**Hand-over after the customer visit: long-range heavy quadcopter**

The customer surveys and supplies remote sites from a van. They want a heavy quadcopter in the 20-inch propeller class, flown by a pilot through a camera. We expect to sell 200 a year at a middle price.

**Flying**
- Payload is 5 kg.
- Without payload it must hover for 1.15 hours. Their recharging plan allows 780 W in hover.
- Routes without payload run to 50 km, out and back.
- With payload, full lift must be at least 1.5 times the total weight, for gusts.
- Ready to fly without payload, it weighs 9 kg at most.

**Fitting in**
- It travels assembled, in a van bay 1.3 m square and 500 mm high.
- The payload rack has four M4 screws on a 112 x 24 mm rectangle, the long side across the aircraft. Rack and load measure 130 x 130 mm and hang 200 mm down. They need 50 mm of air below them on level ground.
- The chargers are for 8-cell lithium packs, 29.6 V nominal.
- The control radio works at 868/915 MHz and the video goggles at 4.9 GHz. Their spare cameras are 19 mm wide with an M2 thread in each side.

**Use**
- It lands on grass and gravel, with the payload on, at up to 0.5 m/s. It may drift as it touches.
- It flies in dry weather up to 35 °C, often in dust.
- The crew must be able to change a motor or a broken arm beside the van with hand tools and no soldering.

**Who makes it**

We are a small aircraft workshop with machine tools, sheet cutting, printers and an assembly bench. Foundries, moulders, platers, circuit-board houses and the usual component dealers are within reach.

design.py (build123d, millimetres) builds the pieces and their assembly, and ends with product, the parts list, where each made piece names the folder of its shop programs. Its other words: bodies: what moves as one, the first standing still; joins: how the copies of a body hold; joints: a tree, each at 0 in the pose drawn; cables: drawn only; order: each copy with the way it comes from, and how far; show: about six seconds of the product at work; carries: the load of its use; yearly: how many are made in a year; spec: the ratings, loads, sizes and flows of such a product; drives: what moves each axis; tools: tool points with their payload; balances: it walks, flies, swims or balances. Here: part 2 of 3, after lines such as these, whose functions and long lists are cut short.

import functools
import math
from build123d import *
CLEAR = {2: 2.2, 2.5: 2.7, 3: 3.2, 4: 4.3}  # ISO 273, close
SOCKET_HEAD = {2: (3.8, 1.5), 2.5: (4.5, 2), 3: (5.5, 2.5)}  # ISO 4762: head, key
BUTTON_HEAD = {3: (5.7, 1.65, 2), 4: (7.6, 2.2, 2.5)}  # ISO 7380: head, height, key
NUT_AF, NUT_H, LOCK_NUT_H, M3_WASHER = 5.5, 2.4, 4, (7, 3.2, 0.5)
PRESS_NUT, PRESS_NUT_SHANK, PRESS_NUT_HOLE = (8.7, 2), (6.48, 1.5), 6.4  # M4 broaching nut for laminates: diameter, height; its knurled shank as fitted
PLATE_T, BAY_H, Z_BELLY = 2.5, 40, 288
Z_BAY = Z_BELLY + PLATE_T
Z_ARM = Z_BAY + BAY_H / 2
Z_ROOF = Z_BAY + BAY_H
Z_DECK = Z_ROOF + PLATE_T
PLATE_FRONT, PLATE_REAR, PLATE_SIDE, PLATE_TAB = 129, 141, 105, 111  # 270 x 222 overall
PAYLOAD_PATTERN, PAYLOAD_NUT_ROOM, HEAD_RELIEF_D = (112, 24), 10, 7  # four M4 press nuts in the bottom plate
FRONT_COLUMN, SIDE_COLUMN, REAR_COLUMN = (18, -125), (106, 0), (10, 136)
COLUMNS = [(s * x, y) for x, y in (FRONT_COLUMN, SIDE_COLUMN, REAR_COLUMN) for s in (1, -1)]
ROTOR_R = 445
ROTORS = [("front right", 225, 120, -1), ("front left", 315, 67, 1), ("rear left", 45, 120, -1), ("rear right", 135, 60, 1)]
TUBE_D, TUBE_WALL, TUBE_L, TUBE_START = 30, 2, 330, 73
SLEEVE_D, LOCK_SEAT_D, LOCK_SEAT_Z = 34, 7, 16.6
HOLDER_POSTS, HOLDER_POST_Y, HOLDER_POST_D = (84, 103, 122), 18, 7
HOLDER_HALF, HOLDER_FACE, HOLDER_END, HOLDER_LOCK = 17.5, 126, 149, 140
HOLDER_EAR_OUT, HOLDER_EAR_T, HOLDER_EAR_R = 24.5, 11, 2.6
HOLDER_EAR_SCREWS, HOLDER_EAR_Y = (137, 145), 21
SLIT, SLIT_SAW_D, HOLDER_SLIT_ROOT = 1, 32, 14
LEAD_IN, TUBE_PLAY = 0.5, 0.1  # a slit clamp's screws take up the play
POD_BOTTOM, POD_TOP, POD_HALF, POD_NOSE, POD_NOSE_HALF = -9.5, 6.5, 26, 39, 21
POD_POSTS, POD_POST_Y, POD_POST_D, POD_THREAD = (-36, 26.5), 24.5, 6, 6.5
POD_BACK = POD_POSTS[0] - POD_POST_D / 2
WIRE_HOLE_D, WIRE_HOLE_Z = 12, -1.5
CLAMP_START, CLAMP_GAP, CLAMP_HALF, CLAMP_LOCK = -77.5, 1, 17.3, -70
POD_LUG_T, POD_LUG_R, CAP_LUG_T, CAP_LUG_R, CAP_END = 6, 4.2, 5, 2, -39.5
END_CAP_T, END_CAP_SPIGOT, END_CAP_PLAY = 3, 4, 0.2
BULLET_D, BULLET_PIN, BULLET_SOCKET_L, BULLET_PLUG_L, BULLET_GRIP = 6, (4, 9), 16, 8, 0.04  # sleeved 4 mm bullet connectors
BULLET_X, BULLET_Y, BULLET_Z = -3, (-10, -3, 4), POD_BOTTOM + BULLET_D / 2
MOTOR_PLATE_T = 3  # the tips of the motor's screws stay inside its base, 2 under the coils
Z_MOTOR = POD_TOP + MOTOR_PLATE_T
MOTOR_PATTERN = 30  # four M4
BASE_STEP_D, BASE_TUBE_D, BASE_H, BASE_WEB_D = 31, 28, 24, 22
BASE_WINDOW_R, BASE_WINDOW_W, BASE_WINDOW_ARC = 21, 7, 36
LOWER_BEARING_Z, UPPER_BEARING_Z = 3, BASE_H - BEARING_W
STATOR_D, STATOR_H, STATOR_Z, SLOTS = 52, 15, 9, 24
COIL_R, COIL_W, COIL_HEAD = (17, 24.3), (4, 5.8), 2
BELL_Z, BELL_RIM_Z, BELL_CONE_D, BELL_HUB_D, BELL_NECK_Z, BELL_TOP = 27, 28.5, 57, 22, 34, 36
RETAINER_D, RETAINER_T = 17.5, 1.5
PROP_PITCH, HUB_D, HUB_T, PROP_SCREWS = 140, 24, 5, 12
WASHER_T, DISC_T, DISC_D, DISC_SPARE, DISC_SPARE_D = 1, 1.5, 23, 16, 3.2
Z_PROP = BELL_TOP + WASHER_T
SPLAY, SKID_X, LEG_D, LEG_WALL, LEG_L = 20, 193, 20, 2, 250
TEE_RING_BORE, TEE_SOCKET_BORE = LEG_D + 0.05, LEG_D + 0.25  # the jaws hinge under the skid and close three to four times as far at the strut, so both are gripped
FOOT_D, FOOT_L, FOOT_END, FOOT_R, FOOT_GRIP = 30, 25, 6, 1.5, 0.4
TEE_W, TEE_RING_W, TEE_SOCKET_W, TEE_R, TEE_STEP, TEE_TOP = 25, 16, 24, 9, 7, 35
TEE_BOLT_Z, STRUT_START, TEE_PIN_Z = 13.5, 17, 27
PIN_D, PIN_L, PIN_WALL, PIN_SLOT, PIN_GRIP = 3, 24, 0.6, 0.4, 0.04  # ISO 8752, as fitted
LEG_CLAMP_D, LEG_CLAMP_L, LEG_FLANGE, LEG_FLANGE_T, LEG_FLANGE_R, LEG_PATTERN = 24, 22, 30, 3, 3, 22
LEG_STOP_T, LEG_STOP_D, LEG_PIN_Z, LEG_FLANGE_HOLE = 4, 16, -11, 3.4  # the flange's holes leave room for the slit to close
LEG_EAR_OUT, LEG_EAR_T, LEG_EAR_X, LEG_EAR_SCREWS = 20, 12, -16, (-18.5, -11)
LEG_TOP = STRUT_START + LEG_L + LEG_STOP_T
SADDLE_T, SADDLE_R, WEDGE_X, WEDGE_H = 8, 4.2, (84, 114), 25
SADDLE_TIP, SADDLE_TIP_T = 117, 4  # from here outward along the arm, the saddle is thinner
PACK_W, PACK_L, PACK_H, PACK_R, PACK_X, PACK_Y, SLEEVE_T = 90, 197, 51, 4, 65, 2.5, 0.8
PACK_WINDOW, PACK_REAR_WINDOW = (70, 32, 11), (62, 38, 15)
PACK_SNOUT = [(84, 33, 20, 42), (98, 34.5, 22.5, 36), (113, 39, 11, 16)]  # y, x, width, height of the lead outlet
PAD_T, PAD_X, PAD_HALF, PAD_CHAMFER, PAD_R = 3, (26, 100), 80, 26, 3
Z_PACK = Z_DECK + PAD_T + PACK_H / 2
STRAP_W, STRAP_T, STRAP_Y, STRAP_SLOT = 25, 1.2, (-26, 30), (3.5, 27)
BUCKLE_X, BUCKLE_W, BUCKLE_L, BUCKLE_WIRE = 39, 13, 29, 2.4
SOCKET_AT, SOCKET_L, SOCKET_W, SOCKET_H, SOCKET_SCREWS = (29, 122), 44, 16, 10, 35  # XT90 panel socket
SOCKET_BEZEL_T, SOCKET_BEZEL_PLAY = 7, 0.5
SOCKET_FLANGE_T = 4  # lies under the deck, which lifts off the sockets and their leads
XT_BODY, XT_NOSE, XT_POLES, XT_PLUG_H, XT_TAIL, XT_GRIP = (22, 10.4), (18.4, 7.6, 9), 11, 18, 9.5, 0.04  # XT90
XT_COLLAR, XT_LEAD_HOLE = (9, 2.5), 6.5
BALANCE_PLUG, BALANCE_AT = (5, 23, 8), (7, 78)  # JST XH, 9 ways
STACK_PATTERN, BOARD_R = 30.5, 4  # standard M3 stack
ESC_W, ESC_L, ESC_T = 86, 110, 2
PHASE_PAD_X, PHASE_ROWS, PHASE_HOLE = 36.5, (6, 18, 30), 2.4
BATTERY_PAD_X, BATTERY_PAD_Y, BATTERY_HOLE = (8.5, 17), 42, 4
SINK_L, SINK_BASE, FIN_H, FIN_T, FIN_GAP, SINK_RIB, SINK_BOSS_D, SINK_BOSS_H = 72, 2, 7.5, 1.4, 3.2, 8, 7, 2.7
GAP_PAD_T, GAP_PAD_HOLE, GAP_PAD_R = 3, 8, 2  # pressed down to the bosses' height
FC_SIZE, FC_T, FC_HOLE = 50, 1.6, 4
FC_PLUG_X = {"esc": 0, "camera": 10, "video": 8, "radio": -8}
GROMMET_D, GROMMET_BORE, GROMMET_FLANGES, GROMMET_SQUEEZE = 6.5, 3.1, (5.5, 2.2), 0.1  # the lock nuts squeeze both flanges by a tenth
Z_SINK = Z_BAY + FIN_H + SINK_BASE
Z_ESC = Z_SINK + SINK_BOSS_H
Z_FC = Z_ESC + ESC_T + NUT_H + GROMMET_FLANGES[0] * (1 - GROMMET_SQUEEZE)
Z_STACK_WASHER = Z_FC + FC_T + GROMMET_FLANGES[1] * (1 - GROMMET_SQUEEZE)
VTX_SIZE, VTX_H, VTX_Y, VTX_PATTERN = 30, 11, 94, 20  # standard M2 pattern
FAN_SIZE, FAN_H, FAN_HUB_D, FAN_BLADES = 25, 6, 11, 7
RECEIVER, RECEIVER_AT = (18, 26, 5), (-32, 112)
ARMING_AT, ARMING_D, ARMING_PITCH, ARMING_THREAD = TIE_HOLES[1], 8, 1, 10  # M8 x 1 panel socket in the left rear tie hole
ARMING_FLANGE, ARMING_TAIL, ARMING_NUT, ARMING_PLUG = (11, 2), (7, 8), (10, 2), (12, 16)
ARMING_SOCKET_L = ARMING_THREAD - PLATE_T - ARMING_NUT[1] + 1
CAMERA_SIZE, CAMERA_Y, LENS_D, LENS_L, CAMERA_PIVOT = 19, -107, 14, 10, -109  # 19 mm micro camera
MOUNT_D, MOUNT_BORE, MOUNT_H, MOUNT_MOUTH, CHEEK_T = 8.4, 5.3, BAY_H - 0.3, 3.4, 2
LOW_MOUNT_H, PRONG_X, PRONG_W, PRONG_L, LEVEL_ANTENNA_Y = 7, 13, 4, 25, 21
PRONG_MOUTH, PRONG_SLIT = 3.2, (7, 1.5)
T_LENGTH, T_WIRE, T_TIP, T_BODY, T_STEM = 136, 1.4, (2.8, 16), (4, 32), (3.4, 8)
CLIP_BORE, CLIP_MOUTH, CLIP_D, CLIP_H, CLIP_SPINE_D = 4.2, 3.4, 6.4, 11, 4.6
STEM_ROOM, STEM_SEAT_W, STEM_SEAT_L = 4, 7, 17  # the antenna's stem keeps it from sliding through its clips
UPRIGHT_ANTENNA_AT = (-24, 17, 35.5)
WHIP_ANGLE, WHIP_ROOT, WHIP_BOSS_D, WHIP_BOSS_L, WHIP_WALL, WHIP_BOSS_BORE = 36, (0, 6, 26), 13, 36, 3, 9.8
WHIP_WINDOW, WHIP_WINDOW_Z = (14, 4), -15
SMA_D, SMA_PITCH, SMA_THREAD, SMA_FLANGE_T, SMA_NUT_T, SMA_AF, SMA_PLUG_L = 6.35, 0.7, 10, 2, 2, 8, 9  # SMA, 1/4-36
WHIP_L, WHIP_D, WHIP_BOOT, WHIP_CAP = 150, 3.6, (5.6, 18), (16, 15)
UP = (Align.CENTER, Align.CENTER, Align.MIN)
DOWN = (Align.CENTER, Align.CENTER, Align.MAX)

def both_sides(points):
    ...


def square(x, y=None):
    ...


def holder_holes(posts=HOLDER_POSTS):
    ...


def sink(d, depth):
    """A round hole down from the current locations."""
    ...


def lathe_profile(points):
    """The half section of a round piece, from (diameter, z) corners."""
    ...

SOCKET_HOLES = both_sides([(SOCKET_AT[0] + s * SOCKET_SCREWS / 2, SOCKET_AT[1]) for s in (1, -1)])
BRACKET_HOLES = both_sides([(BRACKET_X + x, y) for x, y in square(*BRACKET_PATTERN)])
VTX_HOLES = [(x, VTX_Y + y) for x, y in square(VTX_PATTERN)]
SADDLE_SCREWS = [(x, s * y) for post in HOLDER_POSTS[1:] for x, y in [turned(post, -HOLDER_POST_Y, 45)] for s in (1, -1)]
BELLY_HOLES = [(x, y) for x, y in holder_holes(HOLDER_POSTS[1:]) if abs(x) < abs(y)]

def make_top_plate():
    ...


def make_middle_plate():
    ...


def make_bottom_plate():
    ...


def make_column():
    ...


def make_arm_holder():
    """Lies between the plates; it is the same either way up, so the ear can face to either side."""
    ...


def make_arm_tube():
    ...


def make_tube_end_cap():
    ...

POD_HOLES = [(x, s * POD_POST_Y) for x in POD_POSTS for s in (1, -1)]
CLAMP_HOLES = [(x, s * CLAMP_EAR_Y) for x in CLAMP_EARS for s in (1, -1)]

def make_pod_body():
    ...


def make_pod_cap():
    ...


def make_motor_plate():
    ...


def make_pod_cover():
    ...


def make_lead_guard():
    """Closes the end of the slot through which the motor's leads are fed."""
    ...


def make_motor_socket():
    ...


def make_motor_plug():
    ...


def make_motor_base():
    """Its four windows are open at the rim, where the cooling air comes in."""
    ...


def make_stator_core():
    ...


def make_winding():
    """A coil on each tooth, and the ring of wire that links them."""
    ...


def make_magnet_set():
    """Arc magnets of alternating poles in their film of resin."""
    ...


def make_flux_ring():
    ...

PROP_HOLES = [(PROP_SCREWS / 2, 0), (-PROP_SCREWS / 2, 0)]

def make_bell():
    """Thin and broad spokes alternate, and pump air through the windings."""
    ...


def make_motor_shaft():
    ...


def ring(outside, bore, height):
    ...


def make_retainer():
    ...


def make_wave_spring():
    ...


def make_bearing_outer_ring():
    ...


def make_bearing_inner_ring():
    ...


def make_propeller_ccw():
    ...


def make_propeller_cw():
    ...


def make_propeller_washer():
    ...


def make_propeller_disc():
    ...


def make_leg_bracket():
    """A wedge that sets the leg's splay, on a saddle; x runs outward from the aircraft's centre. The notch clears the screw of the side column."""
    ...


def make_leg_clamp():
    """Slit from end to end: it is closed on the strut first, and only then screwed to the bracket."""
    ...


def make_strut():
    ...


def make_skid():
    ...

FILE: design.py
def make_tee_seat():
    """Slit down to the skid's bore: the bolt squeezes skid and strut, and a flush spring pin through each keeps it from turning or sliding."""
    with BuildPart() as p:
        with BuildSketch(Plane.XZ):
            Circle(TEE_W / 2)
            Rectangle(TEE_W, TEE_W, align=(Align.CENTER, Align.MIN))
        extrude(amount=TEE_RING_W / 2, both=True)
        split(bisect_by=Plane.XY.offset(TEE_STEP), keep=Keep.BOTTOM)
        with BuildSketch(Plane.XY.offset(TEE_STEP)):
            RectangleRounded(TEE_W, TEE_SOCKET_W, TEE_R)
        extrude(amount=TEE_TOP - TEE_STEP)
        with Locations(Pos(0, TEE_W, 0) * Rot(-90, 0, 0)):
            sink(TEE_RING_BORE, 2 * TEE_W)
        with Locations((0, 0, TEE_TOP)):
            sink(TEE_SOCKET_BORE, TEE_TOP - STRUT_START)
            Cone(TEE_SOCKET_BORE / 2, TEE_SOCKET_BORE / 2 + LEAD_IN, LEAD_IN, align=DOWN, mode=Mode.SUBTRACT)
        with Locations(Pos(TEE_W / 2, 0, TEE_BOLT_Z) * Rot(0, 90, 0)):
            sink(CLEAR[3], TEE_W)
        with Locations(*[Pos(TEE_W, 0, z) * Rot(0, 90, 0) for z in (0, TEE_PIN_Z)]):
            sink(PIN_D, 2 * TEE_W)
        Box(SLIT, TEE_W, TEE_TOP, align=UP, mode=Mode.SUBTRACT)
    return p.part


def make_spring_pin():
    with BuildPart() as p:
        with BuildSketch():
            Circle((PIN_D + PIN_GRIP) / 2)
            Circle(PIN_D / 2 - PIN_WALL, mode=Mode.SUBTRACT)
            Rectangle(PIN_D, PIN_SLOT, align=(Align.MIN, Align.CENTER), mode=Mode.SUBTRACT)
        extrude(amount=PIN_L / 2, both=True)
    return p.part


def make_skid_cap():
    with BuildPart() as p:
        Cylinder(FOOT_D / 2, FOOT_L, align=UP)
        fillet(p.edges().sort_by(Axis.Z)[0], FOOT_R)
        with Locations((0, 0, FOOT_L)):
            sink(LEG_D - FOOT_GRIP, FOOT_L - FOOT_END)
            Cone((LEG_D - FOOT_GRIP) / 2, LEG_D / 2 + LEAD_IN, 1, align=DOWN, mode=Mode.SUBTRACT)
    return p.part


# ================================================================ Packs
PAD_HOLES = [(x, y) for x, y in holder_holes() if x > PAD_X[0] and abs(y) < PAD_HALF and x + abs(y) < PAD_X[1] + PAD_HALF - PAD_CHAMFER]


def make_battery_pad():
    with BuildPart() as p:
        with BuildSketch() as s:
            Polygon((PAD_X[0], -PAD_HALF), (PAD_X[1], -PAD_HALF), (PAD_X[1], PAD_HALF), (PAD_X[0], PAD_HALF), align=None)
            chamfer(s.vertices().group_by(Axis.X)[-1], PAD_CHAMFER)
            fillet(s.vertices(), PAD_R)
            with Locations(*PAD_HOLES):
                Circle(HEAD_RELIEF_D / 2, mode=Mode.SUBTRACT)
        extrude(amount=PAD_T)
    return p.part


@functools.cache
def make_pack_cells():
    with BuildPart() as p:
        Box(PACK_W - 2 * SLEEVE_T, PACK_L - 2 * SLEEVE_T, PACK_H - 2 * SLEEVE_T)
        fillet(p.edges(), PACK_R - SLEEVE_T)
    return p.part


def make_pack_sleeve():
    """Shrink sleeve, open at both ends and drawn out over the leads."""
    cells = make_pack_cells()
    with BuildPart() as p:
        Box(PACK_W, PACK_L, PACK_H)
        fillet(p.edges(), PACK_R)
        for y, x, w, h in PACK_SNOUT:
            with BuildSketch(Plane.XZ.offset(-y)):
                with Locations((x, 0)):
                    RectangleRounded(w, h, 0.4 * w)
        loft()
        add(cells, mode=Mode.SUBTRACT)
        with BuildSketch(Plane.XZ.offset(PACK_L / 2)):
            RectangleRounded(*PACK_WINDOW)
        with BuildSketch(Plane.XZ.offset(-PACK_L / 2)):
            with Locations((-9.5, 0)):
                RectangleRounded(*PACK_REAR_WINDOW)
        extrude(amount=2 * SLEEVE_T, both=True, mode=Mode.SUBTRACT)
    return p.part


BUCKLE_Z = PACK_H / 2 + STRAP_T + BUCKLE_WIRE / 2


def make_strap():
    """Round pack and top plate; its ends wrap the buckle, and the long end is doubled back on itself."""
    inner, outer, top = PACK_X - PACK_W / 2, PACK_X + PACK_W / 2, PACK_H / 2
    roof, bars = Z_ROOF - Z_PACK, [BUCKLE_X + s * BUCKLE_W / 2 for s in (-1, 1)]
    with BuildSketch(Plane.XZ) as bundle:
        Polygon((inner, roof), (PLATE_SIDE + 0.5, roof), (outer, -top), (outer, top), (inner, top), align=None)
        fillet(bundle.vertices().group_by(Axis.Y)[-1], PACK_R)
    with BuildPart() as p:
        with BuildSketch(Plane.XZ):
            add(offset(bundle.sketch_local, STRAP_T, mode=Mode.PRIVATE))
            add(bundle.sketch_local, mode=Mode.SUBTRACT)
            with Locations((BUCKLE_X, top)):
                Rectangle(BUCKLE_W, 4 * STRAP_T, mode=Mode.SUBTRACT)
            eye = BUCKLE_Z + BUCKLE_WIRE / 2 + STRAP_T
            Polygon((bars[1], top), (outer - PACK_R, top), (outer - PACK_R, top + 2 * STRAP_T), (bars[1] + 12, top + 2 * STRAP_T), (bars[1], eye - 0.1), align=None)
            Polygon((inner + PACK_R, top), (bars[0], top), (bars[0], eye - 0.1), (inner + PACK_R, top + 2 * STRAP_T), align=None)
            with Locations(*[(x, BUCKLE_Z + 0.05) for x in bars]):
                Circle(BUCKLE_WIRE / 2 + STRAP_T)
            with Locations(*[(x, BUCKLE_Z) for x in bars]):
                Circle(BUCKLE_WIRE / 2, mode=Mode.SUBTRACT)
        extrude(amount=STRAP_W / 2, both=True)
    return p.part


def make_buckle():
    with BuildSketch() as loop:
        RectangleRounded(BUCKLE_W, BUCKLE_L, 2)
    with BuildPart() as p:
        with BuildSketch(Plane.XZ):
            with Locations((BUCKLE_W / 2, 0)):
                Circle(BUCKLE_WIRE / 2)
        sweep(path=loop.wire())
    return p.part


def keyed(length, width):
    """The XT section: one end is chamfered, so that the plug goes in one way only."""
    with BuildSketch() as s:
        Rectangle(length, width)
        chamfer(s.vertices().group_by(Axis.X)[-1], width / 4)
        fillet(s.vertices().group_by(Axis.X)[0], 1.8)
    return s.sketch


def socket_flange(hole):
    with BuildSketch() as s:
        RectangleRounded(SOCKET_L, SOCKET_W, 2)
        with GridLocations(SOCKET_SCREWS, 0, 2, 1):
            Circle(hole / 2, mode=Mode.SUBTRACT)
    return s.sketch


def make_battery_socket():
    """z = 0 is the top of the deck."""
    with BuildPart() as p:
        with BuildSketch(Plane.XY.offset(-PLATE_T)):
            add(socket_flange(3))
        extrude(amount=-SOCKET_FLANGE_T)
        with BuildSketch(Plane.XY.offset(-XT_TAIL)):
            add(keyed(*XT_BODY))
        extrude(amount=XT_TAIL + SOCKET_H)
        with BuildSketch(Plane.XY.offset(SOCKET_H)):
            add(keyed(*XT_NOSE[:2]))
        extrude(amount=-XT_NOSE[2], mode=Mode.SUBTRACT)
    return p.part


def make_socket_bezel():
    """Stands on the deck round the socket's nose."""
    with BuildPart() as p:
        extrude(socket_flange(CLEAR[3]), SOCKET_BEZEL_T)
        with BuildSketch():
            RectangleRounded(XT_BODY[0] + 4, SOCKET_W - 2, 2)
        extrude(amount=SOCKET_H)
        extrude(keyed(*[size + SOCKET_BEZEL_PLAY for size in XT_BODY]), SOCKET_H, mode=Mode.SUBTRACT)
    return p.part


def make_battery_plug():
    with BuildPart() as p:
        extrude(keyed(*XT_BODY), XT_PLUG_H - XT_COLLAR[1])
        extrude(keyed(XT_NOSE[0] + XT_GRIP, XT_NOSE[1] + XT_GRIP), -XT_NOSE[2])
        with Locations(*[(0, s * XT_BODY[1] / 2, z) for s in (1, -1) for z in (3, 6, 12)]):
            Box(XT_POLES + 2, 1, 1.4, mode=Mode.SUBTRACT)
        with Locations(*[(s * XT_POLES / 2, 0, XT_PLUG_H) for s in (1, -1)]):
            Cylinder(XT_COLLAR[0] / 2, XT_COLLAR[1], align=DOWN)
            sink(XT_LEAD_HOLE, 3)
    return p.part


def make_balance_plug():
    with BuildPart() as p:
        Box(*BALANCE_PLUG, align=UP)
        with Locations((BALANCE_PLUG[0] / 2, 0, 3)):
            with GridLocations(0, 2.5, 1, 9):
                Box(1.5, 1.2, 4, mode=Mode.SUBTRACT)
    return p.part


# ================================================================ Electronics
PHASE_PADS = [(a * PHASE_PAD_X, b * y) for a in (1, -1) for b in (1, -1) for y in PHASE_ROWS]
BATTERY_PADS = both_sides([(x, BATTERY_PAD_Y) for x in BATTERY_PAD_X])
FIN_PITCH = FIN_T + FIN_GAP
SINK_SLOTS = [k * FIN_PITCH for k in range(-2, 3)] + [s * (k * FIN_PITCH + SINK_RIB - FIN_T) for k in (3, 4, 5) for s in (1, -1)]
SINK_W = 2 * max(SINK_SLOTS) + FIN_GAP + 2 * FIN_T


def stack_board(width, length, thickness, screw_hole, holes=()):
    with BuildPart() as p:
        with BuildSketch():
            RectangleRounded(width, length, BOARD_R)
            for d, places in ((screw_hole, square(STACK_PATTERN)), *holes):
                with Locations(*places):
                    Circle(d / 2, mode=Mode.SUBTRACT)
        extrude(amount=thickness)
    return p.part


def make_speed_controller():
    return stack_board(ESC_W, ESC_L, ESC_T, CLEAR[3], [(PHASE_HOLE, PHASE_PADS), (BATTERY_HOLE, BATTERY_PADS)])


def make_flight_controller():
    return stack_board(FC_SIZE, FC_SIZE, FC_T, FC_HOLE)


def make_heat_sink():
    """Stands on its fins, which run fore and aft; the speed controller is bolted down on its bosses."""
    with BuildPart() as p:
        Box(SINK_W, SINK_L, FIN_H + SINK_BASE, align=DOWN)
        with Locations(*[(x, 0, -SINK_BASE) for x in SINK_SLOTS]):
            Box(FIN_GAP, SINK_L, FIN_H, align=DOWN, mode=Mode.SUBTRACT)
        with Locations(*[(x, y, SINK_BOSS_H) for x, y in square(STACK_PATTERN)]):
            Cylinder(SINK_BOSS_D / 2, SINK_BOSS_H, align=DOWN)
            sink(CLEAR[3], Z_ESC - Z_BAY)
    return p.part


def make_gap_pad():
    """Insulates the board's underside, and leads the heat of its MOSFETs and planes to the sink."""
    with BuildPart() as p:
        with BuildSketch():
            RectangleRounded(SINK_W, SINK_L, GAP_PAD_R)
            with Locations(*square(STACK_PATTERN)):
                Circle(GAP_PAD_HOLE / 2, mode=Mode.SUBTRACT)
        extrude(amount=GAP_PAD_T)
    return p.part


def make_stack_grommet():
    """Its neck lines the flight controller's hole and its flanges hold both faces, so that the board touches no metal."""
    low, high = -GROMMET_FLANGES[0], FC_T + GROMMET_FLANGES[1]
    with BuildPart() as p:
        revolve(lathe_profile([(GROMMET_BORE, low), (GROMMET_D, low), (GROMMET_D, 0), (FC_HOLE, 0), (FC_HOLE, FC_T), (GROMMET_D, FC_T), (GROMMET_D, high), (GROMMET_BORE, high)]), Axis.Z)
    return p.part


def make_video_transmitter():
    with BuildPart() as p:
        with BuildSketch():
            RectangleRounded(VTX_SIZE, VTX_SIZE, 3)
        extrude(amount=VTX_H)
        with Locations((0, 0, VTX_H)):
            with GridLocations(3.5, 0, 7, 1):
                Box(1.8, VTX_SIZE, 3, align=DOWN, mode=Mode.SUBTRACT)
        with BuildSketch(Plane.XY.offset(VTX_H)):  # its fan blows down between the fins
            RectangleRounded(FAN_SIZE, FAN_SIZE, 2)
            Circle(FAN_SIZE / 2 - 1, mode=Mode.SUBTRACT)
            Circle(FAN_HUB_D / 2)
            with PolarLocations(0, FAN_BLADES):
                Rectangle(FAN_SIZE / 2 - 1.5, 0.8, align=(Align.MIN, Align.CENTER))
        extrude(amount=FAN_H)
        with Locations(*[Pos(x, y, 0) * Rot(180, 0, 0) for x, y in square(VTX_PATTERN)]):
            sink(2, 5)
    return p.part


def make_receiver():
    with BuildPart() as p:
        Box(*RECEIVER, align=UP)
        fillet(p.edges().filter_by(Axis.Y), 1.5)
    return p.part


def make_arming_socket():
    """z = 0 is the underside of the middle plate, and z points down."""
    with BuildPart() as p:
        with Locations((0, 0, -PLATE_T)):
            Cylinder(ARMING_D / 2, ARMING_THREAD, align=UP)
            Cylinder(ARMING_FLANGE[0] / 2, ARMING_FLANGE[1], align=DOWN)
            Cylinder(ARMING_TAIL[0] / 2, ARMING_TAIL[1], align=DOWN)
    return p.part


def make_arming_nut():
    with BuildPart() as p:
        with BuildSketch():
            RegularPolygon(ARMING_NUT[0] / 2, 6, major_radius=False)
            Circle(ARMING_D / 2, mode=Mode.SUBTRACT)
        extrude(amount=ARMING_NUT[1])
    return p.part


def make_arming_plug():
    """Screws on, since losing it in flight would stop all four motors; to be checked by hand before each flight."""
    with BuildPart() as p:
        Cylinder(ARMING_PLUG[0] / 2, ARMING_PLUG[1], align=UP)
        Cylinder(ARMING_D / 2, ARMING_SOCKET_L, align=UP, mode=Mode.SUBTRACT)
    return p.part


def make_camera():
    with BuildPart() as p:
        Box(CAMERA_SIZE, CAMERA_SIZE, CAMERA_SIZE)
        fillet(p.edges().filter_by(Axis.Y), 2)
        with Locations(Plane.XZ.offset(CAMERA_SIZE / 2).location):
            Cylinder(LENS_D / 2 - 1, LENS_L, align=UP)
            with Locations((0, 0, LENS_L)):
                Cylinder(LENS_D / 2, 4, align=DOWN)
                sink(LENS_D - 3, 0.6)
                Cone(2.5, LENS_D / 2 - 2, 1.8, align=DOWN, mode=Mode.SUBTRACT)
        with Locations(*[Pos(s * CAMERA_SIZE / 2, CAMERA_PIVOT - CAMERA_Y, 0) * Rot(0, s * 90, 0) for s in (1, -1)]):
            sink(2, 3)
    return p.part


def make_camera_holder():
    """Slides over a front column; the same piece serves both sides."""
    cheek, pivot = CAMERA_SIZE / 2 - FRONT_COLUMN[0], CAMERA_PIVOT - FRONT_COLUMN[1]
    with BuildPart() as p:
        with BuildSketch():
            Circle(MOUNT_D / 2)
            Polygon((cheek, 2), (0, 2), (0, MOUNT_D / 2), (cheek + CHEEK_T, 7), (cheek, 7), align=None)
            Circle(MOUNT_BORE / 2, mode=Mode.SUBTRACT)
            Rectangle(MOUNT_MOUTH, MOUNT_D, align=(Align.CENTER, Align.MAX), mode=Mode.SUBTRACT)
        extrude(amount=MOUNT_H / 2, both=True)
        with BuildSketch(Plane.YZ.offset(cheek)):
            Polygon((7, -MOUNT_H / 2), (pivot + 6, -7), (pivot + 6, 7), (7, MOUNT_H / 2), align=None)
            with Locations((pivot, 0)):
                Circle(CLEAR[2] / 2, mode=Mode.SUBTRACT)
        extrude(amount=CHEEK_T)
    return p.part


def column_sleeves():
    with BuildSketch() as s:
        with GridLocations(2 * REAR_COLUMN[0], 0, 2, 1):
            Circle(MOUNT_D / 2)
        Rectangle(2 * REAR_COLUMN[0], 4, align=(Align.CENTER, Align.MIN))
    return s.sketch


def make_lower_antenna_holder():
    with BuildPart() as p:
        with BuildSketch():
            add(column_sleeves())
            with GridLocations(2 * PRONG_X, 0, 2, 1):
                RectangleRounded(PRONG_W, PRONG_L, 0.8, align=(Align.CENTER, Align.MIN))
            with GridLocations(2 * REAR_COLUMN[0], 0, 2, 1):
                Circle(MOUNT_BORE / 2, mode=Mode.SUBTRACT)
        extrude(amount=LOW_MOUNT_H)
        with BuildSketch(Plane.YZ):
            with Locations((LEVEL_ANTENNA_Y, LOW_MOUNT_H / 2)):
                Circle(CLIP_BORE / 2)
                Rectangle(PRONG_L, PRONG_MOUTH, align=(Align.MIN, Align.CENTER))
                Rectangle(*PRONG_SLIT, align=(Align.MAX, Align.CENTER))
                Polygon((2, -PRONG_MOUTH / 2), (4.5, -2.5), (4.5, 2.5), (2, PRONG_MOUTH / 2), align=None)
        extrude(amount=PRONG_L, both=True, mode=Mode.SUBTRACT)
        Box(STEM_SEAT_W, STEM_SEAT_L, LOW_MOUNT_H, align=(Align.CENTER, Align.MIN, Align.MIN))
        with Locations(Pos(0, STEM_SEAT_L, LOW_MOUNT_H / 2) * Rot(-90, 0, 0)):
            sink(STEM_ROOM, STEM_SEAT_L)
    return p.part


WHIP_SEAT = Pos(WHIP_ROOT) * Rot(WHIP_ANGLE - 90, 0, 0) * Pos(0, 0, WHIP_BOSS_L)


def make_upper_antenna_holder():
    """Carries the video whip's jack and the upright T antenna."""
    x, y, z = UPRIGHT_ANTENNA_AT
    low, high = z - STEM_ROOM / 2 - CLIP_H, z + STEM_ROOM / 2
    with BuildPart() as p:
        with Locations(WHIP_SEAT):
            Cylinder(WHIP_BOSS_D / 2, WHIP_BOSS_L + WHIP_BOSS_D, align=DOWN)
        split(bisect_by=Plane.XZ.offset(-1), keep=Keep.BOTTOM)
        with BuildSketch(Plane.XY.offset(LOW_MOUNT_H)):
            add(column_sleeves())
        extrude(amount=MOUNT_H - LOW_MOUNT_H)
        with BuildSketch(Plane.XY.offset(low)):
            SlotCenterPoint(((x - REAR_COLUMN[0]) / 2, (y - 5) / 2), (x, y - 5), 3.4)
        extrude(amount=CLIP_H)
        with BuildSketch(Plane.XY.offset(low)):
            with Locations((x - 4.4, y - 5)):
                Circle(CLIP_SPINE_D / 2)
        extrude(amount=STEM_ROOM + 2 * CLIP_H)
        with BuildSketch(Plane.XY.offset(low), Plane.XY.offset(high)):
            SlotCenterPoint((x - 2.2, y - 4.7), (x, y - 4.4), 3.4)
            with Locations((x, y)):
                Circle(CLIP_D / 2)
                Circle(CLIP_BORE / 2, mode=Mode.SUBTRACT)
                Rectangle(CLIP_MOUTH, CLIP_D, align=(Align.CENTER, Align.MIN), mode=Mode.SUBTRACT)
        extrude(amount=CLIP_H)
        with Locations(*[(s * REAR_COLUMN[0], 0, BAY_H) for s in (1, -1)]):
            sink(MOUNT_BORE, BAY_H)
        with Locations(WHIP_SEAT):
            sink(SMA_D + 0.3, WHIP_WALL)
            with Locations((0, 0, -WHIP_WALL - SMA_FLANGE_T - 1)):
                sink(WHIP_BOSS_BORE, WHIP_BOSS_L + WHIP_BOSS_D)
            with Locations((0, 0, WHIP_WINDOW_Z)):
                Box(WHIP_BOSS_D, WHIP_WINDOW[1], WHIP_WINDOW[0], mode=Mode.SUBTRACT)
        with BuildSketch(Plane(WHIP_SEAT).offset(-WHIP_WALL)):  # keeps the jack from turning
            RegularPolygon((SMA_AF + 0.3) / 2, 6, major_radius=False)
        extrude(amount=-SMA_FLANGE_T - 1, mode=Mode.SUBTRACT)
    return p.part


def make_t_antenna():
    with BuildPart() as p:
        Cylinder(T_WIRE / 2, T_LENGTH - 2)
        Cylinder(T_BODY[0] / 2, T_BODY[1])
        with Locations(*[(0, 0, s * (T_LENGTH - T_TIP[1]) / 2) for s in (1, -1)]):
            Cylinder(T_TIP[0] / 2, T_TIP[1])
        with Locations(Rot(90, 0, 0)):
            Cylinder(T_STEM[0] / 2, T_STEM[1], align=UP)
    return p.part


def make_sma_jack():
    with BuildPart() as p:
        with Locations((0, 0, -WHIP_WALL)):
            Cylinder(SMA_D / 2, SMA_THREAD, align=UP)
            Cylinder(2, 8, align=DOWN)
        with BuildSketch(Plane.XY.offset(-WHIP_WALL)):
            RegularPolygon(SMA_AF / 2, 6, major_radius=False)
        extrude(amount=-SMA_FLANGE_T)
    return p.part


def make_sma_nut():
    with BuildPart() as p:
        with BuildSketch():
            RegularPolygon(SMA_AF / 2, 6, major_radius=False)
            Circle(SMA_D / 2, mode=Mode.SUBTRACT)
        extrude(amount=SMA_NUT_T)
    return p.part


SMA_SOCKET_L = SMA_THREAD - WHIP_WALL - SMA_NUT_T + 1


def make_whip_plug():
    with BuildPart() as p:
        with BuildSketch():
            RegularPolygon(SMA_AF / 2, 6, major_radius=False)
        extrude(amount=SMA_PLUG_L - 2)
        Cylinder(3, SMA_PLUG_L + 4, align=UP)
        Cylinder(SMA_D / 2, SMA_SOCKET_L, align=UP, mode=Mode.SUBTRACT)
    return p.part


def make_whip():
    start, neck = SMA_PLUG_L + 4, WHIP_L - WHIP_CAP[1]
    with BuildPart() as p:
        revolve(lathe_profile([(0, start), (WHIP_BOOT[0], start), (WHIP_BOOT[0], start + 8), (WHIP_D, start + WHIP_BOOT[1]), (WHIP_D, neck - 5), (WHIP_BOOT[0], neck - 1),
                               (WHIP_CAP[0] - 2, neck), (WHIP_CAP[0], neck + 1), (WHIP_CAP[0], WHIP_L - 1), (WHIP_CAP[0] - 2, WHIP_L), (0, WHIP_L)]), Axis.Z)
    return p.part


# ================================================================ Fasteners
@functools.cache
def cap_screw(size, length):
    head, key = SOCKET_HEAD[size]
    with BuildPart() as p:
        revolve(lathe_profile([(0, -length), (size, -length), (size, 0), (head, 0), (head, 0.9 * size), (head - 0.2 * size, size), (0, size)]), Axis.Z)
        with BuildSketch(Plane.XY.offset(size)):
            RegularPolygon(key / 2, 6, major_radius=False)
        extrude(amount=-0.55 * size, mode=Mode.SUBTRACT)
    return p.part

@functools.cache
def button_screw(size, length):
    head, height, key = BUTTON_HEAD[size]
    with BuildPart() as p:
        with BuildSketch(Plane.XZ):
            with BuildLine():
                Polyline((0.65 * key, height), (0, height), (0, -length), (size / 2, -length), (size / 2, 0), (head / 2, 0), (head / 2, 0.15 * height))
                RadiusArc((head / 2, 0.15 * height), (0.65 * key, height), -0.6 * head)
            make_face()
        revolve(axis=Axis.Z)
        with BuildSketch(Plane.XY.offset(height)):
            RegularPolygon(key / 2, 6, major_radius=False)
        extrude(amount=-0.6 * height, mode=Mode.SUBTRACT)
    return p.part


@functools.cache
def nut(height=NUT_H):
    with BuildPart() as p:
        with BuildSketch():
            RegularPolygon(NUT_AF / 2, 6, major_radius=False)
        extrude(amount=NUT_H)
        Cylinder(NUT_AF / 2 - 0.15, height, align=UP)
        Cylinder(3 / 2, height, align=UP, mode=Mode.SUBTRACT)
    return p.part


def press_nut():
    with BuildPart() as p:
        Cylinder(PRESS_NUT[0] / 2, PRESS_NUT[1], align=UP)
        Cylinder(PRESS_NUT_SHANK[0] / 2, PRESS_NUT_SHANK[1], align=DOWN)
        Cylinder(4 / 2, 2 * PRESS_NUT[1], mode=Mode.SUBTRACT)
    return p.part


# ================================================================ Places
FLIP = Rot(180, 0, 0)
ARMS = [Rot(0, 0, r[1]) * Pos(0, 0, Z_ARM) for r in ROTORS]
HOLDERS = [arm * FLIP if r[3] < 0 else arm for arm, r in zip(ARMS, ROTORS)]  # all ears face the aircraft's sides
PODS = [arm * Pos(ROTOR_R, 0, 0) for arm in ARMS]
MOTORS = [pod * Pos(0, 0, Z_MOTOR) for pod in PODS]
SPINNERS = [motor * Rot(0, 0, r[2] - r[1]) for motor, r in zip(MOTORS, ROTORS)]
SIDES = [Rot(0, 0, 0), Rot(0, 0, 180)]
LEGS = [side * Pos(SKID_X, 0, FOOT_D / 2) * Rot(0, -SPLAY, 0) for side in SIDES]
LEG_TOPS = [leg * Pos(0, 0, LEG_TOP) for leg in LEGS]
BULLETS = [Pos(BULLET_X, y, BULLET_Z) * Rot(0, 90, 0) for y in BULLET_Y]
PACKS = [Pos(PACK_X, PACK_Y, Z_PACK), Pos(-PACK_X, PACK_Y, Z_PACK) * Rot(0, 180, 0)]
STRAPS = [Pos(0, y, Z_PACK) * side for side in SIDES for y in STRAP_Y]
SOCKETS = [Pos(x, y, Z_DECK) for x, y in both_sides([SOCKET_AT])]
TAIL = Pos(0, REAR_COLUMN[1], Z_BAY)
LEVEL_ANTENNA = TAIL * Pos(0, LEVEL_ANTENNA_Y, LOW_MOUNT_H / 2) * Rot(0, 90, 0)
UPRIGHT_ANTENNA = TAIL * Pos(UPRIGHT_ANTENNA_AT)
WHIP = TAIL * WHIP_SEAT
ARMING = Pos(*ARMING_AT, Z_BELLY) * FLIP


def down_at(points, z):
    return [Pos(x, y, z) for x, y in points]


def up_at(points, z):
    return [Pos(x, y, z) * FLIP for x, y in points]


def each(frames, *places):
    return [frame * place for frame in frames for place in places]


if __name__ == "__main__":
    def copies(piece, places):
        return [place * piece for place in places]

    stack = square(STACK_PATTERN)
    bearings = down_at([(0, 0)], LOWER_BEARING_Z) + down_at([(0, 0)], UPPER_BEARING_Z)
    locks = [Pos(HOLDER_LOCK, 0, 0), Pos(ROTOR_R + CLAMP_LOCK, 0, 0)]
    assembly = Compound(children=[
        Pos(0, 0, Z_BELLY) * make_middle_plate(),  # Middle plate-1
        Pos(0, 0, Z_ROOF) * make_top_plate(),  # Top plate-1
        Pos(0, 0, Z_BELLY - PLATE_T) * make_bottom_plate(),  # Bottom plate-1
        *copies(make_column(), down_at(COLUMNS, Z_BAY)),  # Column
        *copies(press_nut(), down_at(square(*PAYLOAD_PATTERN), Z_BELLY)),  # Payload nut
        *copies(button_screw(3, 8), down_at(holder_holes(), Z_DECK)),  # Deck screw
        *copies(button_screw(3, 8), down_at(COLUMNS, Z_DECK)),  # Column screw
        *copies(button_screw(3, 8), up_at(BELLY_HOLES + COLUMNS, Z_BELLY)),  # Belly screw
        *copies(button_screw(3, 10), up_at(holder_holes(HOLDER_POSTS[:1]), Z_BELLY - PLATE_T)),  # Bottom plate screw
        *copies(make_arm_holder(), HOLDERS),  # Arm holder
        *copies(cap_screw(2.5, 10), each(HOLDERS, *down_at([(x, HOLDER_EAR_Y) for x in HOLDER_EAR_SCREWS], HOLDER_EAR_T / 2))),  # Holder clamp screw
        *copies(make_arm_tube(), each(ARMS, Pos(TUBE_START, 0, 0))),  # Arm tube
        *copies(cap_screw(3, 40), each(each(ARMS, *locks), Pos(0, 0, LOCK_SEAT_Z))),  # Lock bolt
        *copies(nut(LOCK_NUT_H), each(each(ARMS, *locks), Pos(0, 0, -LOCK_SEAT_Z) * FLIP)),  # Lock nut
        *copies(make_tube_end_cap(), each(PODS, Pos(POD_BACK, 0, 0) * Rot(0, -90, 0))),  # Tube end cap
        *copies(make_pod_body(), PODS),  # Pod body
        *copies(make_pod_cap(), PODS),  # Pod cap
        *copies(cap_screw(2.5, 10), each(PODS, *down_at(CLAMP_HOLES, CLAMP_GAP / 2 + CAP_LUG_T))),  # Pod clamp screw
        *copies(make_motor_plate(), each(PODS, Pos(0, 0, POD_TOP))),  # Motor plate
        *copies(make_pod_cover(), each(PODS, Pos(0, 0, POD_BOTTOM - PLATE_T))),  # Pod cover
        *copies(cap_screw(2.5, 8), each(PODS, *down_at(POD_HOLES, Z_MOTOR), *up_at(POD_HOLES, POD_BOTTOM - PLATE_T))),  # Pod plate screw
        *copies(make_lead_guard(), MOTORS),  # Lead guard
        *copies(make_motor_socket(), each(PODS, *BULLETS)),  # Motor socket
        *copies(make_motor_plug(), each(PODS, *BULLETS)),  # Motor plug
        *copies(make_motor_base(), MOTORS),  # Motor base
        *copies(button_screw(4, 8), each(MOTORS, *up_at(square(MOTOR_PATTERN), -MOTOR_PLATE_T))),  # Motor screw
        *copies(make_stator_core(), MOTORS),  # Stator core
        *copies(make_winding(), MOTORS),  # Winding
        *copies(make_bearing_outer_ring(), each(MOTORS, *bearings)),  # Bearing outer ring
        *copies(make_bearing_inner_ring(), each(SPINNERS, *bearings)),  # Bearing inner ring
        *copies(make_wave_spring(), each(SPINNERS, Pos(0, 0, BASE_H))),  # Wave spring
        *copies(make_motor_shaft(), SPINNERS),  # Motor shaft
        *copies(make_bell(), SPINNERS),  # Bell
        *copies(make_flux_ring(), SPINNERS),  # Flux ring
        *copies(make_magnet_set(), SPINNERS),  # Magnet set
        *copies(make_retainer(), each(SPINNERS, Pos(0, 0, LOWER_BEARING_Z - RETAINER_T))),  # Retainer
        *copies(button_screw(4, 8), each(SPINNERS, Pos(0, 0, LOWER_BEARING_Z - RETAINER_T) * FLIP)),  # Retainer screw
        *copies(make_propeller_washer(), each(SPINNERS, Pos(0, 0, BELL_TOP))),  # Propeller washer
        *copies(make_propeller_cw(), each(SPINNERS[0::2], Pos(0, 0, Z_PROP))),  # Propeller CW
        *copies(make_propeller_ccw(), each(SPINNERS[1::2], Pos(0, 0, Z_PROP))),  # Propeller CCW
        *copies(make_propeller_disc(), each(SPINNERS, Pos(0, 0, Z_PROP + HUB_T))),  # Propeller disc
        *copies(cap_screw(3, 14), each(SPINNERS, *down_at(PROP_HOLES, Z_PROP + HUB_T + DISC_T))),  # Propeller screw
        *copies(make_leg_bracket(), each(SIDES, Pos(0, 0, Z_BELLY))),  # Leg bracket
        *copies(button_screw(3, 16), each(SIDES, *up_at(SADDLE_SCREWS[:2], Z_BELLY - SADDLE_T))),  # Saddle screw
        *copies(button_screw(3, 12), each(SIDES, *up_at(SADDLE_SCREWS[2:], Z_BELLY - SADDLE_TIP_T))),  # Saddle tip screw
        *copies(button_screw(3, 8), down_at(BRACKET_HOLES, Z_BAY)),  # Bracket screw
        *copies(make_leg_clamp(), LEG_TOPS),  # Leg clamp
        *copies(cap_screw(3, 8), each(LEG_TOPS, *up_at(square(LEG_PATTERN), -LEG_FLANGE_T))),  # Flange screw
        *copies(cap_screw(3, 12), each(LEG_TOPS, *[Pos(LEG_EAR_X, LEG_EAR_T / 2, z) * Rot(-90, 0, 0) for z in LEG_EAR_SCREWS])),  # Leg clamp screw
        *copies(make_strut(), each(LEGS, Pos(0, 0, STRUT_START))),  # Strut
        *copies(make_tee_seat(), LEGS),  # Tee seat
        *copies(cap_screw(3, 35), each(LEGS, Pos(TEE_W / 2, 0, TEE_BOLT_Z) * Rot(0, 90, 0))),  # Tee bolt
        *copies(nut(LOCK_NUT_H), each(LEGS, Pos(-TEE_W / 2, 0, TEE_BOLT_Z) * Rot(0, -90, 0))),  # Tee nut
        *copies(make_spring_pin(), each(LEGS, *[Pos(0, 0, z) * Rot(0, 90, 0) for z in (0, TEE_PIN_Z)])),  # Tee pin
        *copies(make_spring_pin(), each(LEG_TOPS, Pos(0, 0, LEG_PIN_Z) * Rot(90, 0, 0))),  # Leg pin
        *copies(make_skid(), each(LEGS, Pos(0, -LEG_L / 2, 0) * Rot(-90, 0, 0))),  # Skid
        *copies(make_skid_cap(), each(LEGS, *[Pos(0, s * (LEG_L / 2 + FOOT_END), 0) * Rot(s * 90, 0, 0) for s in (1, -1)])),  # Skid cap
        *copies(button_screw(3, 35), up_at(stack, Z_BELLY)),  # Stack screw
        Pos(0, 0, Z_SINK) * make_heat_sink(),  # Heat sink-1
        Pos(0, 0, Z_SINK) * make_gap_pad(),  # Gap pad-1
        Pos(0, 0, Z_ESC) * make_speed_controller(),  # Speed controller-1
        *copies(nut(), down_at(stack, Z_ESC + ESC_T)),  # Stack nut
        *copies(make_stack_grommet(), down_at(stack, Z_FC)),  # Stack grommet
        Pos(0, 0, Z_FC) * make_flight_controller(),  # Flight controller-1
        *copies(ring(*M3_WASHER), down_at(stack, Z_STACK_WASHER)),  # Stack washer
        *copies(nut(LOCK_NUT_H), down_at(stack, Z_STACK_WASHER + M3_WASHER[2])),  # Stack lock nut
        Pos(0, VTX_Y, Z_BAY) * make_video_transmitter(),  # Video transmitter-1
        *copies(cap_screw(2, 6), up_at(VTX_HOLES, Z_BELLY)),  # Transmitter screw
        Pos(*RECEIVER_AT, Z_BAY) * make_receiver(),  # Receiver-1
        Pos(0, CAMERA_Y, Z_ARM) * make_camera(),  # Camera-1
        *copies(make_camera_holder(), [Pos(x, y, Z_BAY + MOUNT_H / 2) * Rot(0, 180 * (x < 0), 0) for x, y in COLUMNS[:2]]),  # Camera holder
        *copies(cap_screw(2, 4), [Pos(s * (CAMERA_SIZE / 2 + CHEEK_T), CAMERA_PIVOT, Z_ARM) * Rot(0, s * 90, 0) for s in (1, -1)]),  # Camera screw
        TAIL * make_lower_antenna_holder(),  # Lower antenna holder-1
        TAIL * make_upper_antenna_holder(),  # Upper antenna holder-1
        *copies(make_t_antenna(), [LEVEL_ANTENNA, UPRIGHT_ANTENNA]),  # T antenna
        WHIP * make_sma_jack(),  # SMA jack-1
        WHIP * make_sma_nut(),  # SMA nut-1
        WHIP * Pos(0, 0, SMA_NUT_T) * make_whip_plug(),  # Whip plug-1
        WHIP * Pos(0, 0, SMA_NUT_T) * make_whip(),  # Whip-1
        ARMING * make_arming_socket(),  # Arming socket-1
        ARMING * make_arming_nut(),  # Arming nut-1
        ARMING * Pos(0, 0, ARMING_NUT[1]) * make_arming_plug(),  # Arming plug-1
        *copies(make_battery_socket(), SOCKETS),  # Battery socket
        *copies(make_socket_bezel(), SOCKETS),  # Socket bezel
        *copies(button_screw(3, 16), down_at(SOCKET_HOLES, Z_DECK + SOCKET_BEZEL_T)),  # Socket screw
        *copies(make_battery_pad(), each(SIDES, Pos(0, 0, Z_DECK))),  # Battery pad
        *copies(make_pack_cells(), PACKS),  # Pack cells
        *copies(make_pack_sleeve(), PACKS),  # Pack sleeve
        *copies(make_strap(), STRAPS),  # Strap
        *copies(make_buckle(), each(STRAPS, Pos(BUCKLE_X, 0, BUCKLE_Z))),  # Buckle
        *copies(make_battery_plug(), each(SOCKETS, Pos(0, 0, SOCKET_H))),  # Battery plug
        *copies(make_balance_plug(), down_at(both_sides([BALANCE_AT]), Z_DECK)),  # Balance plug
    ])


# ================================================================ Product
def at(frame, *point):
    return [round(v, 3) for v in (frame * Pos(*point)).position]


def way(frame, *direction):
    return [round(v, 4) for v in ((frame * Pos(*direction)).position - frame.position).normalized()]


def named(piece, first, count=1):
    return [f"{piece}-{first + k}" for k in range(count)]


def share(piece, k, count=1):
    """The copies of a piece that belong to arm or leg k, counted from 0."""
    return named(piece, k * count + 1, count)


def put(names, direction=None, travel=30):
    return {"put": names, "from": list(direction), "travel": travel} if direction else {"put": names}


def one_by_one(names, direction, travel=30):
    return [put([name], direction, travel) for name in names]


def propeller_name(k):
    return f"Propeller {'CCW' if ROTORS[k][3] > 0 else 'CW'}-{k // 2 + 1}"


ABOVE, BELOW, AFT, AHEAD = (0, 0, 1), (0, 0, -1), (0, 1, 0), (0, -1, 0)


def arm_steps(k):
    one = lambda piece: share(piece, k)
    out, name = way(ARMS[k], 1, 0, 0), ROTORS[k][0]
    outer, inner = share("Bearing outer ring", k, 2), share("Bearing inner ring", k, 2)
    bolts, nuts, plate_screws = share("Lock bolt", k, 2), share("Lock nut", k, 2), share("Pod plate screw", k, 8)
    return [
        {"group": f"{name} bell", "steps": [put(one("Bell")), put(one("Motor shaft"), BELOW), put(one("Flux ring"), BELOW), put(one("Magnet set"), BELOW)]},
        {"group": f"{name} seat", "steps": [put(one("Motor plate")), put(one("Lead guard"), ABOVE)]},
        {"group": f"{name} motor", "steps": [
            put(one("Motor base")), put([outer[0], inner[0]], BELOW), put([outer[1], inner[1]], ABOVE), put(one("Stator core") + one("Winding"), ABOVE),
            put(one("Wave spring"), ABOVE), put([f"@{name} bell"], ABOVE, 40), put(one("Retainer"), BELOW), put(one("Retainer screw"), BELOW),
            put([f"@{name} seat"], BELOW), put(share("Motor screw", k, 4), BELOW)]},
        {"group": f"{name} arm", "steps": [
            put(one("Arm holder")), put(one("Arm tube"), out, 90), put(bolts[:1], ABOVE, 50), put(nuts[:1], BELOW),
            put(share("Holder clamp screw", k, 2), way(HOLDERS[k], 0, 0, 1)), put(one("Tube end cap"), out),
            put(one("Pod body"), out, 50), put(one("Pod cap"), ABOVE), put(bolts[1:], ABOVE, 50), put(nuts[1:], BELOW), put(share("Pod clamp screw", k, 4), ABOVE),
            put([f"@{name} motor"], ABOVE), put(plate_screws[:4], ABOVE, 50)]}]


def pod_steps(k):
    """The controller's three leads are fed down the arm and plugged to the motor's; then the pod is closed."""
    return [{"group": f"motor lead {n}", "steps": [put([f"Motor socket-{n}"]), put([f"Motor plug-{n}"], way(ARMS[k], 1, 0, 0))]} for n in range(3 * k + 1, 3 * k + 4)] + [
        *one_by_one([f"@motor lead {n}" for n in range(3 * k + 1, 3 * k + 4)], BELOW), put(share("Pod cover", k), BELOW), put(share("Pod plate screw", k, 8)[4:], BELOW)]


def leg_steps(k):
    one = lambda piece: share(piece, k)
    up, down, out, inward, along, back = (way(LEGS[k], *d) for d in ((0, 0, 1), (0, 0, -1), (1, 0, 0), (-1, 0, 0), (0, 1, 0), (0, -1, 0)))
    caps, flange = share("Skid cap", k, 2), share("Flange screw", k, 4)
    return [
        {"group": f"leg {k + 1}", "steps": [
            put(one("Tee seat")), put(one("Skid"), along, 150), put(one("Strut"), up), put(share("Tee pin", k, 2), out, 35), put(one("Tee bolt"), out, 45), put(one("Tee nut"), inward),
            put(one("Leg clamp"), up), put(one("Leg pin"), along, 35), put(share("Leg clamp screw", k, 2), along),
            put(one("Leg bracket"), up), {"put": flange[:2], "path": [[20 * v for v in down], [40 * v for v in out]]}, put(flange[2:], down), put(caps[:1], along), put(caps[1:], back)]}]


WHIP_WAY = way(WHIP, 0, 0, 1)
ORDER = [
    *[step for k in range(4) for step in arm_steps(k)],
    *[step for k in range(2) for step in leg_steps(k)],
    {"group": "camera", "steps": [put(["Camera-1"]), put(["Camera holder-1"], (1, 0, 0)), put(["Camera screw-1"], (1, 0, 0)),
                                  put(["Camera holder-2"], (-1, 0, 0)), put(["Camera screw-2"], (-1, 0, 0))]},
    {"group": "whip holder", "steps": [put(["Upper antenna holder-1"]), put(["SMA jack-1"], [-v for v in WHIP_WAY], 60),
                                       put(["SMA nut-1"], WHIP_WAY), put(["Whip plug-1", "Whip-1"], WHIP_WAY)]},
    {"group": "gyro board", "steps": [put(["Flight controller-1"]), put(named("Stack grommet", 1, 4), BELOW)]},
    {"group": "payload plate", "steps": [put(["Bottom plate-1"]), put(named("Payload nut", 1, 4), ABOVE)]},
    put(["Middle plate-1"]), put(named("Column", 1, 6), ABOVE), put(named("Belly screw", 9, 6), BELOW),
    *one_by_one(["@leg 1", "@leg 2"], BELOW), put(named("Bracket screw", 1, 8), ABOVE),
    *one_by_one([f"@{r[0]} arm" for r in ROTORS], ABOVE, 50), put(named("Belly screw", 1, 8), BELOW), put(named("Saddle screw", 1, 4) + named("Saddle tip screw", 1, 4), BELOW),
    # The speed controller comes with all its leads, both battery sockets and the arming socket soldered on: nothing is soldered in the aircraft
    put(named("Stack screw", 1, 4), BELOW, 40), *one_by_one(["Heat sink-1", "Gap pad-1", "Speed controller-1"], ABOVE, 40), put(named("Stack nut", 1, 4), ABOVE),
    put(["Arming socket-1"], ABOVE), put(["Arming nut-1"], BELOW),
    *[step for k in range(4) for step in pod_steps(k)],
    put(["Video transmitter-1", "Receiver-1"], ABOVE), put(named("Transmitter screw", 1, 4), BELOW),
    put(["@gyro board"], ABOVE), put(named("Stack washer", 1, 4), ABOVE), put(named("Stack lock nut", 1, 4), ABOVE),
    *one_by_one(["@camera", "Lower antenna holder-1", "@whip holder"], ABOVE, 50), *one_by_one(["T antenna-2", "T antenna-1"], AFT),
    put(named("Battery socket", 1, 2), ABOVE), put(["Top plate-1"], ABOVE), put(named("Socket bezel", 1, 2), ABOVE), put(named("Socket screw", 1, 4), ABOVE),
    put(named("Deck screw", 1, 24) + named("Column screw", 1, 6), ABOVE), put(named("Battery pad", 1, 2), ABOVE),
    put(["@payload plate"], BELOW), put(named("Bottom plate screw", 1, 8), BELOW),
    put(named("Propeller washer", 1, 4), ABOVE), put([propeller_name(k) for k in range(4)], ABOVE), put(named("Propeller disc", 1, 4), ABOVE), put(named("Propeller screw", 1, 8), ABOVE),
    *[put(share("Pack cells", k) + share("Pack sleeve", k), ABOVE, 60) for k in range(2)],
    put(named("Buckle", 1, 4), ABOVE), *[{"put": share("Strap", k), "in_place": "threaded"} for k in range(4)],
    put(named("Battery plug", 1, 2), ABOVE), put(named("Balance plug", 1, 2), ABOVE), put(["Arming plug-1"], BELOW)]


RED_LEAD, BLACK_LEAD = "#e02c20 plastic", "black plastic"


def cable(d, finish, *stations):
    return {"d": d, "finish": finish, "through": [["frame", [round(v, 3) for v in point], list(direction)] for point, direction in stations]}


LEAD_D, LEAD_BEND = 3.4, 10.5  # 14 AWG
LEAD_LANES = [(3.8, 5), (7.3, 4), (9.8, 1)]  # across and above the tube's axis, beside the lock bolts


def phase_cables(k):
    """From the winding down into the pod and round a slack loop to the plugs; from the sockets through end cap and tube to the controller."""
    arm, pod, side = ARMS[k], PODS[k], ROTORS[k][3]
    (x, y, _), inward, wire_z = way(arm, 1, 0, 0), way(arm, -1, 0, 0), WIRE_HOLE_Z + 0.7
    coil_z, loop_z, tail = Z_MOTOR + STATOR_Z - COIL_HEAD, BULLET_Z + LEAD_BEND, BULLET_X + BULLET_PLUG_L
    for n, (start, lane) in enumerate(zip((-3.6, 0, 3.6), BULLET_Y)):
        far, slant = lane + 17.5, 0.35 + 0.25 * n
        yield cable(LEAD_D, BLACK_LEAD,
                    (at(pod, -BASE_WINDOW_R, start, coil_z), BELOW), (at(pod, LEAD_BEND - 1 - BASE_WINDOW_R, start + 1 + 2 * n, loop_z - 0.5), way(pod, 1, slant, 0)),
                    (at(pod, tail, far, loop_z), way(pod, 1, 0, 0)), (at(pod, tail + LEAD_BEND, (lane + far) / 2, (loop_z + BULLET_Z) / 2), way(pod, 0, lane - far, -LEAD_BEND)),
                    (at(pod, tail, lane, BULLET_Z), inward))
        (across, rise), row = LEAD_LANES[::side][n], PHASE_ROWS[::-side][n]
        pad, mouth = Vector(math.copysign(PHASE_PAD_X, x), math.copysign(row, y), Z_ESC + ESC_T), at(arm, TUBE_START + 3, side * across, rise)
        run = Vector(pad.X - mouth[0], pad.Y - mouth[1], 0).normalized()
        yield cable(LEAD_D, BLACK_LEAD,
                    (at(pod, BULLET_X - BULLET_SOCKET_L, lane, BULLET_Z), inward), (at(pod, POD_POSTS[0], start, wire_z), inward),
                    (at(pod, POD_BACK - END_CAP_T - END_CAP_SPIGOT, start, wire_z), inward), (at(pod, CLAMP_LOCK, side * across, rise), inward), (mouth, inward),
                    (pad - run * LEAD_BEND + Vector(0, 0, LEAD_BEND), [round(v, 4) for v in run]), (pad, BELOW))


def battery_cables(side):
    """Pack to plug above the deck, and socket to the controller below it; red is the pole toward -x."""
    x, y = side * SOCKET_AT[0], SOCKET_AT[1]
    plug_top, snout = Z_DECK + SOCKET_H + XT_PLUG_H - 3, (side * (PACK_X + PACK_SNOUT[-1][1] - 5), PACK_Y + PACK_SNOUT[-1][0] - 3)
    for pole, finish in ((-1, RED_LEAD), (1, BLACK_LEAD)):
        px, outer = x + pole * XT_POLES / 2, pole == side
        yield cable(5, finish, ((*snout, Z_PACK + (-3 if outer else 3)), (-side, 0.3, 0.3)), ((px + side * 19, y + (4 if outer else 10), plug_top + (14 if outer else 17)), (-side, 0, 0)), ((px, y, plug_top), BELOW))
        pad = pole * BATTERY_PAD_X[outer]
        crossing = [] if outer else [((side * 7, BATTERY_PAD_Y + 36, Z_ARM + 9 + 4 * side), (-side, -0.6, 0))]
        yield cable(5, finish, ((px, y, Z_DECK - XT_TAIL), BELOW), ((px, y - 15, Z_DECK - XT_TAIL - 15), AHEAD), *crossing,
                    ((pad, BATTERY_PAD_Y + 15, Z_ESC + ESC_T + 15), AHEAD), ((pad, BATTERY_PAD_Y, Z_ESC + ESC_T), BELOW))
    yield cable(2.5, RED_LEAD, ((side * (PACK_X - PACK_W / 2 + 5), PACK_Y + PACK_L / 2, Z_PACK), (-0.3 * side, 1, 0)),
                ((side * 14, PACK_Y + PACK_L / 2 + 9, Z_PACK), (-side, 0, 0)), ((side * BALANCE_AT[0], PACK_Y + PACK_L / 2 - 4, Z_PACK - 2), (0, -1, -0.2)),
                ((side * BALANCE_AT[0], BALANCE_AT[1], Z_DECK + BALANCE_PLUG[2]), BELOW))


def loom(cores, *stations):
    """Wires side by side along x, at the 1 mm pitch of their JST SH plugs."""
    return [cable(0.9, finish, *[((x + k - (len(cores) - 1) / 2, y, z), direction) for (x, y, z), direction in stations]) for k, finish in enumerate(cores)]


POWER_PAIR, SIGNAL_LEAD, VIDEO_LEAD = [RED_LEAD, BLACK_LEAD], "white plastic", "yellow plastic"
Z_ESC_TOP, Z_FC_PLUG, Y_FC_PLUG = Z_ESC + ESC_T, Z_FC + FC_T + 1.5, FC_SIZE / 2 - 1
SIGNAL_CABLES = [
    *loom(POWER_PAIR + [SIGNAL_LEAD] * 6, ((0, -ESC_L / 2 + 1, Z_ESC_TOP + 1.5), AHEAD), ((0, -ESC_L / 2 - 4, (Z_ESC_TOP + Z_FC_PLUG) / 2 + 1), ABOVE),
          ((0, -ESC_L / 2 + 1, Z_FC_PLUG), AFT), ((FC_PLUG_X["esc"], -Y_FC_PLUG, Z_FC_PLUG), AFT)),
    *loom(POWER_PAIR + [VIDEO_LEAD], ((0, CAMERA_Y + CAMERA_SIZE / 2, Z_ARM), AFT), ((FC_PLUG_X["camera"], -ESC_L / 2, Z_FC_PLUG + 5), AFT), ((FC_PLUG_X["camera"], -42, Z_FC_PLUG + 5), AFT),
          ((FC_PLUG_X["camera"], -Y_FC_PLUG, Z_FC_PLUG), AFT)),
    *loom([SIGNAL_LEAD, BLACK_LEAD, VIDEO_LEAD] + POWER_PAIR[::-1], ((FC_PLUG_X["video"], Y_FC_PLUG, Z_FC_PLUG), AFT), ((2.8, BATTERY_PAD_Y - 3, Z_FC), (0, 1, -0.3)),
          ((2.8, ESC_L / 2, Z_ESC_TOP + 3), (0, 1, -0.4)), ((5, VTX_Y - VTX_SIZE / 2, Z_BAY + 4), AFT)),
    *loom([SIGNAL_LEAD] * 2 + POWER_PAIR[::-1], ((FC_PLUG_X["radio"], Y_FC_PLUG, Z_FC_PLUG), AFT), ((-2.8, BATTERY_PAD_Y - 3, Z_FC), (0, 1, -0.3)),
          ((-2.8, ESC_L / 2, Z_ESC_TOP + 3), (0, 1, -0.4)), ((-22, VTX_Y - VTX_SIZE / 2, Z_BAY + 5), (-0.6, 1, -0.2)), ((RECEIVER_AT[0], RECEIVER_AT[1] - RECEIVER[1] / 2, Z_BAY + 2.5), AFT)),
    cable(1.8, "black plastic", ((29, ESC_L / 2 - 1, Z_ESC_TOP + 1.5), AFT), ((ARMING_AT[0] - 6, ARMING_AT[1] - 7, Z_BAY + 18), (0.65, 0.76, 0)),
          ((*ARMING_AT, Z_BAY + ARMING_TAIL[1]), BELOW)),
    cable(1.8, "#b08050 plastic", ((0, VTX_Y + VTX_SIZE / 2, Z_BAY + 5), AFT), (at(WHIP, 0, 0, -WHIP_BOSS_L - 14), WHIP_WAY), (at(WHIP, 0, 0, -WHIP_WALL - 8), WHIP_WAY)),
    cable(1.2, "black plastic", ((RECEIVER_AT[0] + RECEIVER[0] / 2, RECEIVER_AT[1] + 9, Z_BAY + 2.5), (1, 0, 0)), (at(TAIL, 0, -3, LOW_MOUNT_H / 2), AFT),
          (at(LEVEL_ANTENNA, 0, -T_STEM[1], 0), AFT)),
    cable(1.2, "black plastic", ((RECEIVER_AT[0], RECEIVER_AT[1] + RECEIVER[1] / 2, Z_BAY + 2.5), AFT), ((-28, 134, Z_ARM), ABOVE), (at(UPRIGHT_ANTENNA, 0, -T_STEM[1], 0), AFT))]


def made(folder, material, finish):
    return {"folder": folder, "material": material, "finish": finish}


def bought(name, finish, material, grams, **more):
    return {"bought": name, "finish": finish, "material": material, "grams": grams, **more}


def standard(name, finish="blackened steel"):
    return {"bought": name, "finish": finish}


def thread(male, d, pitch, start, end):
    return {"male": male, "d": d, "pitch": pitch, "from": list(start), "to": list(end)}


LAMINATE, ALLOY, HARD_ALLOY = "phenolic laminate", "aluminium 6061-T6", "aluminium 7075-T6"
CARBON, BLACK_ANODISED, NYLON_BLACK = "#262628 plastic", "#18181a anodised aluminium", "black plastic"
STATOR = "wound motor stator 5215, 24 slots, 350 rpm/V, 40 A, 70 A peak"
# Semi-solid cells hold 274 Wh/kg and about 640 Wh/l; fuse link, protection and thermistor are inside the sleeve
PACK = "semi-solid lithium pack 8S 29.6 V 18.5 Ah with fuse link, protection and thermistor"
